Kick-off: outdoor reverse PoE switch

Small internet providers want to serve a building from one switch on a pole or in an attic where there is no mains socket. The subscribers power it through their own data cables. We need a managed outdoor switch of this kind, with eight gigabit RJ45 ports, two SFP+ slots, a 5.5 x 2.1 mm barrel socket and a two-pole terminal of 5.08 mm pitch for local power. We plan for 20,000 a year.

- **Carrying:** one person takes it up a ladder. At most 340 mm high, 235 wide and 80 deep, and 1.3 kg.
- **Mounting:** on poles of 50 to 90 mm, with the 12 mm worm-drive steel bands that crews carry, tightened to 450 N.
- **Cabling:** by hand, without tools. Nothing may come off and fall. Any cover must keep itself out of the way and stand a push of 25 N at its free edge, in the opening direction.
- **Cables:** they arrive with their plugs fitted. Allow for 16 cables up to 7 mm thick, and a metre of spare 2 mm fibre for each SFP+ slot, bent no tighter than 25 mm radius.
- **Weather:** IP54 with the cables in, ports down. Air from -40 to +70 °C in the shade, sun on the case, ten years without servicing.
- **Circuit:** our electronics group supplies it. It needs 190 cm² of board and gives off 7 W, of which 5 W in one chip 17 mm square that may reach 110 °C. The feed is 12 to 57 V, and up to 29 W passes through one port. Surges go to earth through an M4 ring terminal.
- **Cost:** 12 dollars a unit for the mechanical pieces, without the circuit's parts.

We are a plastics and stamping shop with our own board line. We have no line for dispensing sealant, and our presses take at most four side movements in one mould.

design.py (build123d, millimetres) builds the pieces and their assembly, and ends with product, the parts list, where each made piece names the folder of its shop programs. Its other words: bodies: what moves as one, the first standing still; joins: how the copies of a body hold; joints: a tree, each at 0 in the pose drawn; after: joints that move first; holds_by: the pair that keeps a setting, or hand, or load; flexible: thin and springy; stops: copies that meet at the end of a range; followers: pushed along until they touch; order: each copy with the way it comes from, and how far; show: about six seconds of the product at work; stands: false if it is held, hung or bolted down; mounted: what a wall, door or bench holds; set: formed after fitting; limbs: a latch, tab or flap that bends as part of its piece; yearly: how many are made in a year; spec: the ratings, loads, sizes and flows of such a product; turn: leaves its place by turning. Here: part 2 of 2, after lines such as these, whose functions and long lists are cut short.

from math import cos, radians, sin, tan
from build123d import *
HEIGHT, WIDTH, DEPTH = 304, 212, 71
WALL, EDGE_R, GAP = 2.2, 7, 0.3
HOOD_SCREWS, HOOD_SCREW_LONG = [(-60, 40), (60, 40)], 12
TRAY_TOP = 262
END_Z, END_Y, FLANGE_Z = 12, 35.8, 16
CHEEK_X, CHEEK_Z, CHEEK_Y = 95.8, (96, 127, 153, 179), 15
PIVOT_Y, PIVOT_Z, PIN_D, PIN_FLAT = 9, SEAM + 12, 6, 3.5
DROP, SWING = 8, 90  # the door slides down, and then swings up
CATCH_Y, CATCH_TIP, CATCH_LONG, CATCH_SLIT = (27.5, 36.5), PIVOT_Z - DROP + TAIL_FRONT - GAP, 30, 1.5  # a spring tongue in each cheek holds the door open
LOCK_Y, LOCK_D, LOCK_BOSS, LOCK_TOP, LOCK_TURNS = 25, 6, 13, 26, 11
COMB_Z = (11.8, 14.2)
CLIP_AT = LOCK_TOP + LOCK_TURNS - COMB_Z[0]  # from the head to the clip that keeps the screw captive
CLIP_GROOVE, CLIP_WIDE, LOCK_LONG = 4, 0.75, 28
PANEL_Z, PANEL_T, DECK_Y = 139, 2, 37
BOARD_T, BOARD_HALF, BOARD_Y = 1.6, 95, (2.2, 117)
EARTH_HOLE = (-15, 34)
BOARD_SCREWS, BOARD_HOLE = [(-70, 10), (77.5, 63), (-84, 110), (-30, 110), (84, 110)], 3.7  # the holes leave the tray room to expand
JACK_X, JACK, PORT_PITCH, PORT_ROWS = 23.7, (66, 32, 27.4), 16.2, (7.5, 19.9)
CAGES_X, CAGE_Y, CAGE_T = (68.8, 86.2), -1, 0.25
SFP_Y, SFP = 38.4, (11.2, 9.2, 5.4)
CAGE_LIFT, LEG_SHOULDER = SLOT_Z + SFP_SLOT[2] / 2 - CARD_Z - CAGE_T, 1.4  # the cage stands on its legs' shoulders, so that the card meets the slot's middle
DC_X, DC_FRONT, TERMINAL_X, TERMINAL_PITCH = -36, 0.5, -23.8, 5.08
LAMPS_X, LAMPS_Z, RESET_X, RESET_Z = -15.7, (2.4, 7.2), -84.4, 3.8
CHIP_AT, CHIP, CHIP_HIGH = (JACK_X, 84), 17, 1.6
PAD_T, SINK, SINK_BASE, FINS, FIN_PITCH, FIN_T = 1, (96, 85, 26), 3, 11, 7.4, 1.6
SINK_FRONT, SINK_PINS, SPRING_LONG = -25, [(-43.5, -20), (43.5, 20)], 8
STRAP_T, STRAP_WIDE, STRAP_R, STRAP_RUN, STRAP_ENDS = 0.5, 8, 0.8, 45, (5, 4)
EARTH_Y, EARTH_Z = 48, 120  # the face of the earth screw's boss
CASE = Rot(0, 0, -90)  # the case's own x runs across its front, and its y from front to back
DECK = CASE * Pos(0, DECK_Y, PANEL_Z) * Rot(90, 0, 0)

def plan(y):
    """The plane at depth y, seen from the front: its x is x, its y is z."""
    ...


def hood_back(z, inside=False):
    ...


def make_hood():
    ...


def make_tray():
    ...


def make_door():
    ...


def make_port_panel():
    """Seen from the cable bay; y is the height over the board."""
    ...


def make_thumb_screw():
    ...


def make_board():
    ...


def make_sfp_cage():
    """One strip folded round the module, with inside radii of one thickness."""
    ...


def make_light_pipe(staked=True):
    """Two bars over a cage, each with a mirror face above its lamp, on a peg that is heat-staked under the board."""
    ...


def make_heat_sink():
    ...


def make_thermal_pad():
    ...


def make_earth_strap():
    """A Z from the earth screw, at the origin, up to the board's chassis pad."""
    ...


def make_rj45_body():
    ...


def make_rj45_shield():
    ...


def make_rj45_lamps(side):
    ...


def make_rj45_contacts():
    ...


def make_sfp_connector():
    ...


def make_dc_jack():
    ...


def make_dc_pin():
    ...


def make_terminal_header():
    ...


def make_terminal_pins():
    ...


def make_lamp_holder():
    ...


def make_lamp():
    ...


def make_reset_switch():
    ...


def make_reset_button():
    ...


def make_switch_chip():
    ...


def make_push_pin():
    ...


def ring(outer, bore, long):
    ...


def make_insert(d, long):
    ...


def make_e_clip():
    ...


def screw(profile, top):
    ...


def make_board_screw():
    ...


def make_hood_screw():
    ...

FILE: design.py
def make_bond_screw():
    return screw([(0, -8), (1.15, -8), (1.5, -7.6), (1.5, 0), (2.8, 0), (2.8, 1.1), (1.6, 2.4)], 2.4)


def make_earth_screw():
    return screw([(0, -8), (1.55, -8), (2, -7.5), (2, 0), (4, 0), (4, 1.4), (2.45, 3.1)], 3.1)


if __name__ == "__main__":
    cage, pipe, connector, lamp = make_sfp_cage(), make_light_pipe(), make_sfp_connector(), make_lamp()

    board_screw, hood_screw, push_pin, pin_spring = make_board_screw(), make_hood_screw(), make_push_pin(), ring(4.4, 3.4, SPRING_LONG)
    jack, chip, earth = DECK * Pos(JACK_X, 0), DECK * Pos(*CHIP_AT), CASE * plan(EARTH_Y).location * Pos(EARTH_HOLE[0], EARTH_Z)
    lock, bond = CASE * Pos(0, LOCK_Y, COMB_Z[0]) * Rot(180, 0, 0), DECK * Pos(*EARTH_HOLE)
    assembly = Compound(children=[
        CASE * make_hood(),  # Hood-1
        CASE * make_tray(),  # Tray-1
        CASE * make_door(),  # Door-1
        DECK * Rot(90, 0, 0) * make_port_panel(),  # Port panel-1
        lock * make_thumb_screw(),  # Thumb screw-1
        lock * Pos(0, 0, COMB_Z[0] - COMB_Z[1]) * make_insert(LOCK_D, 10),  # Lock insert-1
        lock * Pos(0, 0, -CLIP_AT - 0.7) * Rot(0, 0, -90) * make_e_clip(),  # E-clip-1
        *[CASE * Location((x, hood_back(z), z), (-90, 0, 0)) * hood_screw for x, z in HOOD_SCREWS],  # Hood screw
        DECK * Pos(0, 0, -BOARD_T) * make_board(),  # Board-1
        *[DECK * Pos(x, y) * board_screw for x, y in BOARD_SCREWS],  # Board screw
        jack * make_rj45_body(),  # RJ45 jack-1
        jack * make_rj45_shield(),  # RJ45 shield-1
        jack * make_rj45_contacts(),  # RJ45 contacts-1
        jack * make_rj45_lamps(-1),  # RJ45 power lamps-1
        jack * make_rj45_lamps(1),  # RJ45 link lamps-1
        *[DECK * Pos(x, CAGE_Y + SFP_Y) * connector for x in CAGES_X],  # SFP connector
        *[DECK * Pos(x, CAGE_Y, CAGE_LIFT) * cage for x in CAGES_X],  # SFP cage
        *[DECK * Pos(x, CAGE_Y) * pipe for x in CAGES_X],  # Light pipe
        DECK * Pos(DC_X, DC_FRONT) * make_dc_jack(),  # DC jack-1
        DECK * Pos(DC_X, DC_FRONT) * make_dc_pin(),  # DC jack pin-1
        DECK * Pos(TERMINAL_X, DC_FRONT) * make_terminal_header(),  # Terminal header-1
        DECK * Pos(TERMINAL_X, DC_FRONT) * make_terminal_pins(),  # Terminal pins-1
        DECK * Pos(LAMPS_X, BOARD_Y[0]) * make_lamp_holder(),  # Lamp holder-1
        DECK * Location((LAMPS_X, BOARD_Y[0], LAMPS_Z[0]), (90, 0, 0)) * lamp,  # Power lamp-1
        DECK * Location((LAMPS_X, BOARD_Y[0], LAMPS_Z[1]), (90, 0, 0)) * lamp,  # PoE lamp-1
        DECK * Pos(RESET_X, BOARD_Y[0] + 0.6) * make_reset_switch(),  # Reset switch-1
        DECK * Pos(RESET_X, BOARD_Y[0] + 0.6) * make_reset_button(),  # Reset button-1
        chip * make_switch_chip(),  # Switch chip-1
        chip * Pos(0, 0, CHIP_HIGH) * make_thermal_pad(),  # Thermal pad-1
        chip * Pos(0, 0, CHIP_HIGH + PAD_T) * make_heat_sink(),  # Heat sink-1
        *[chip * Pos(x, y) * push_pin for x, y in SINK_PINS],  # Push pin
        *[chip * Pos(x, y, CHIP_HIGH + PAD_T + SINK_BASE) * pin_spring for x, y in SINK_PINS],  # Pin spring
        earth * make_earth_strap(),  # Earth strap-1
        bond * Pos(0, 0, -BOARD_T - STRAP_T) * make_insert(3, 6),  # Bond insert-1
        bond * ring(6, 3.2, 0.4),  # Toothed washer-1
        bond * Pos(0, 0, 0.4) * make_bond_screw(),  # Bond screw-1
        earth * make_insert(4, 6),  # Earth insert-1
        earth * Pos(0, 0, STRAP_T) * ring(9, 4.3, 0.8),  # Earth washer-1
        earth * Pos(0, 0, STRAP_T + 0.8) * ring(9, 4.3, 0.5),  # Spring washer-1
        earth * Pos(0, 0, STRAP_T + 0.8 + 0.5) * make_earth_screw(),  # Earth screw-1
    ])

CASE_GREY = "#d9dadb plastic"
RJ45 = "RJ45 jack 2 x 4, shielded, gigabit PoE magnetics for 1.6 A and LEDs inside"
DC_JACK = "DC barrel socket 5.5 x 2.1, for boards, 60 V 2.5 A"
TERMINAL = "pluggable terminal header, 2 poles, pitch 5.08, 8 A"
LAMPS = "two-level LED indicator 3 mm, blue and green, 5 mA"
RESET = "tactile switch 6 x 6, right angle, through-hole, 1.6 N"
FRONT, BEHIND, BELOW, ABOVE = [-1, 0, 0], [1, 0, 0], [0, 0, -1], [0, 0, 1]
UNDONE = 360 * LOCK_TURNS
CATCHES = {"left catch": -1, "right catch": 1}


def copies(name, count):
    return [f"{name}-{i + 1}" for i in range(count)]


def put(names, way=FRONT, travel=40):
    return {"put": names, "from": way, "travel": travel}


product = {
    "name": "Outdoor reverse PoE switch",
    "yearly": 20000,
    "pieces": {
        "Hood": {"folder": "hood", "material": "ASA", "finish": CASE_GREY},
        "Tray": {"folder": "tray", "material": "PC-ABS V0", "finish": CASE_GREY},
        "Door": {"folder": "door", "material": "ASA", "finish": CASE_GREY},
        "Port panel": {"folder": "port_panel", "material": "PC-ABS V0", "finish": CASE_GREY},
        "Thumb screw": {"folder": "thumb_screw", "material": "stainless steel 304", "finish": "stainless steel",
                        "threads": [{"male": True, "d": LOCK_D, "pitch": 1, "from": [0, 0, -1.5], "to": [0, 0, -LOCK_LONG]}]},
        "Board": {"folder": "board", "material": "FR4", "finish": "green plastic"},
        "SFP cage": {"folder": "sfp_cage", "material": "nickel silver", "finish": "nickel"},
        "Light pipe": {"folder": "light_pipe", "material": "PC", "finish": "clear", "set": True},
        "Heat sink": {"folder": "heat_sink", "material": "aluminium 6063-T6", "finish": "black anodised aluminium"},
        "Thermal pad": {"folder": "thermal_pad", "material": "silicone", "finish": "grey rubber"},  # ceramic-filled, 3 W/mK
        "Earth strap": {"folder": "earth_strap", "material": "brass C260", "finish": "tin"},
        "Lock insert": {"bought": "INSERT M6x10"},
        "E-clip": {"bought": "DIN6799 4", "material": "stainless steel", "finish": "stainless steel"},
        "Bond insert": {"bought": "INSERT M3x6"},  # strap and board are clamped on its brass face, with no plastic between
        "Toothed washer": {"bought": "toothed lock washer DIN 6797 A, 3.2 x 6 x 0.4", "material": "stainless steel", "finish": "stainless steel", "grams": 0.06},
        "Bond screw": {"bought": "ISO7045 M3x8", "material": "stainless steel", "finish": "stainless steel"},
        "Earth insert": {"bought": "INSERT M4x6"},
        "Earth washer": {"bought": "ISO7089 M4", "material": "stainless steel", "finish": "stainless steel"},
        "Spring washer": {"bought": "DIN137 M4", "material": "stainless steel", "finish": "stainless steel"},
        "Earth screw": {"bought": "ISO7045 M4x8", "material": "stainless steel", "finish": "stainless steel"},
        "Board screw": {"bought": "TAPPING 2.9x9.5", "material": "stainless steel", "finish": "stainless steel"},
        "Hood screw": {"bought": "countersunk thread-forming screw 3.5 x 12, stainless", "material": "stainless steel", "finish": "stainless steel", "grams": 0.9,
                       "threads": [{"male": True, "d": 3.5, "pitch": -1.57, "from": [0, 0, -1.6], "to": [0, 0, -HOOD_SCREW_LONG]}]},
        "RJ45 jack": {"bought": RJ45, "material": "pbt", "finish": "black plastic", "grams": 55},
        "RJ45 shield": {"bought": RJ45, "material": "brass", "finish": "nickel", "grams": 14},
        "RJ45 contacts": {"bought": RJ45, "material": "phosphor bronze", "finish": "gold", "grams": 0.45},
        "RJ45 power lamps": {"bought": RJ45, "material": "epoxy", "finish": "#c9a92c plastic", "grams": 0.2},
        "RJ45 link lamps": {"bought": RJ45, "material": "epoxy", "finish": "#5c9a5a plastic", "grams": 0.2},
        "SFP connector": {"bought": "SFP+ host connector, 20 contacts, pitch 0.8", "material": "lcp", "finish": "black plastic", "grams": 0.8},
        "DC jack": {"bought": DC_JACK, "material": "pbt", "finish": "black plastic", "grams": 1.3},
        "DC jack pin": {"bought": DC_JACK, "material": "brass", "finish": "nickel", "grams": 0.22},
        "Terminal header": {"bought": TERMINAL, "material": "pa6", "finish": "#3f7f3f plastic", "grams": 0.6},
        "Terminal pins": {"bought": TERMINAL, "material": "brass", "finish": "tin", "grams": 0.06},
        "Lamp holder": {"bought": LAMPS, "material": "pa6", "finish": "black plastic", "grams": 0.4},
        "Power lamp": {"bought": LAMPS, "material": "epoxy", "finish": "#7080c8 plastic", "grams": 0.1},
        "PoE lamp": {"bought": LAMPS, "material": "epoxy", "finish": "#5c9a5a plastic", "grams": 0.1},
        "Reset switch": {"bought": RESET, "material": "pa6", "finish": "black plastic", "grams": 0.5},
        "Reset button": {"bought": RESET, "material": "pom", "finish": "black plastic", "grams": 0.05},
        "Switch chip": {"bought": "Ethernet switch chip, 8 x 1G and 2 x 10G, BGA 17 x 17, 5 W", "material": "epoxy", "finish": "black plastic", "grams": 1},
        "Push pin": {"bought": "heat sink push pin 3 x 20, nylon", "material": "pa6", "finish": "black plastic", "grams": 0.2, "flexible": True},
        "Pin spring": {"bought": "compression spring 0.5 x 4.4, free length 11, stainless", "material": "stainless steel", "finish": "stainless steel", "grams": 0.15},
    },
    "bodies": {"case": [], "door": ["Door-1"], "thumb screw": ["Thumb screw-1", "E-clip-1"], "reset button": ["Reset button-1"]},
    "joins": [
        *[[name, "Board-1", "solder"] for name in ["RJ45 jack-1", "DC jack-1", "Terminal header-1", "Lamp holder-1", "Reset switch-1", "Switch chip-1",
                                                   *copies("SFP connector", 2), *copies("SFP cage", 2)]],
        *[[name, "Board-1", "stake"] for name in copies("Light pipe", 2)],
        *[[name, "Board-1", "snap"] for name in copies("Push pin", 2)],
        ["Thermal pad-1", "Heat sink-1", "glue"],  # it sticks by its own tack, and the sprung pins clamp it
        *[[f"{name} insert-1", "Tray-1", "press"] for name in ("Lock", "Earth", "Bond")],  # knurled, and melted in
        ["E-clip-1", "Thumb screw-1", "snap"],
    ],
    "joints": [
        {"name": "lock", "type": "screw", "on": "case", "moves": "thumb screw", "at": [LOCK_Y, 0, END_Z], "axis": BELOW, "pitch": 1, "range": [0, UNDONE]},
        {"name": "door", "type": "turn-slide", "on": "case", "moves": "door", "at": [PIVOT_Y, 0, PIVOT_Z], "axis": BELOW, "about": [0, 1, 0],
         "range": {"slide": [0, DROP], "turn": [0, SWING]}, "after": {"lock": UNDONE, "door.slide": DROP}, "holds_by": ["Tray-1", "Door-1"]},  # open, by the catches; shut, the thumb screw clamps it
        {"name": "reset", "type": "slide", "on": "case", "moves": "reset button", "at": [DECK_Y - RESET_Z, -RESET_X, PANEL_Z], "axis": ABOVE, "range": [0, 0.25]},
    ],

    "limbs": [{"name": name, "of": "Tray-1", "box": [[s * CHEEK_X - 5, CATCH_Y[0] - 0.5, CATCH_TIP - 0.5], [s * CHEEK_X + 5, CATCH_Y[1] + 0.5, CATCH_TIP + CATCH_LONG - 1]],
               "at": [sum(CATCH_Y) / 2, -s * (CHEEK_X + WALL / 2), CATCH_TIP + CATCH_LONG - 1], "axis": [s, 0, 0], "range": [0, 3.6]} for name, s in CATCHES.items()],
    "followers": [{"joint": name, "between": [name, "Door-1"], "toward": -1} for name in CATCHES],
    "stops": [
        {"joint": "lock", "at": 0, "between": ["Thumb screw-1", "Door-1"]},
        {"joint": "lock", "at": UNDONE, "between": ["E-clip-1", "Tray-1"]},
        {"joint": "door.slide", "at": 0, "between": ["Door-1", "Tray-1"]},
        {"joint": "door.slide", "at": DROP, "between": ["Door-1", "Tray-1"]},
        {"joint": "door.turn", "at": SWING, "between": ["Door-1", "Hood-1"]},
        {"joint": "door.turn", "at": SWING, "between": ["Door-1", "Tray-1"]},
    ],
    "order": [
        {"group": "board", "steps": [
            {"put": ["Board-1"]},
            put(["Switch chip-1", *copies("SFP connector", 2)]),
            put(["RJ45 jack-1", "RJ45 shield-1", "RJ45 contacts-1", "RJ45 power lamps-1", "RJ45 link lamps-1"]),
            put(["DC jack-1", "DC jack pin-1"]), put(["Terminal header-1", "Terminal pins-1"]),
            put(["Lamp holder-1", "Power lamp-1", "PoE lamp-1"]), put(["Reset switch-1", "Reset button-1"]),
            put(copies("SFP cage", 2)), put(copies("Light pipe", 2)),
            put(["Thermal pad-1"]), put(["Heat sink-1"]), put(copies("Pin spring", 2)), put(copies("Push pin", 2)),
            put(["Port panel-1"], BELOW, 15)]},
        {"put": ["Tray-1"]},
        put(["Lock insert-1"], BELOW), put(["Earth insert-1", "Bond insert-1"], travel=60),
        put(["Earth strap-1"], travel=60), put(["Earth washer-1"], travel=60), put(["Spring washer-1"], travel=60), put(["Earth screw-1"], travel=70),
        put(["@board"], travel=60), put(copies("Board screw", len(BOARD_SCREWS)), travel=50), put(["Toothed washer-1"]), put(["Bond screw-1"], travel=50),
        put(["Thumb screw-1"], BELOW), put(["E-clip-1"]), put(["Door-1"]),
        put(["Hood-1"], ABOVE, TRAY_TOP), put(copies("Hood screw", 2), BEHIND, 20),
    ],
    "show": [
        {"move": {"lock": UNDONE}, "seconds": 1.5}, {"move": {"door.slide": DROP}, "seconds": 0.5}, {"move": {"door.turn": SWING}, "seconds": 1.5},
        {"light": True, "seconds": 1.5}, {"move": {"reset": 0.25}, "seconds": 0.5}, {"move": {"reset": 0}, "seconds": 0.5},
    ],
    "stands": False,
    "mounted": ["Hood-1"],
    "spec": {
        "size": [DEPTH, WIDTH, HEIGHT], "grams": 1110, "volts": 24, "watts": 7, "ip": 54,  # any of 12 to 57 V, and 29 W with port 8 and both modules loaded
        "mates": [["RJ45 jack-1", "RJ45 jack"], ["SFP cage-1", "SFP cage"]],
        "loads": [{"joint": "door.turn", "newtons": 30}],
    },
}
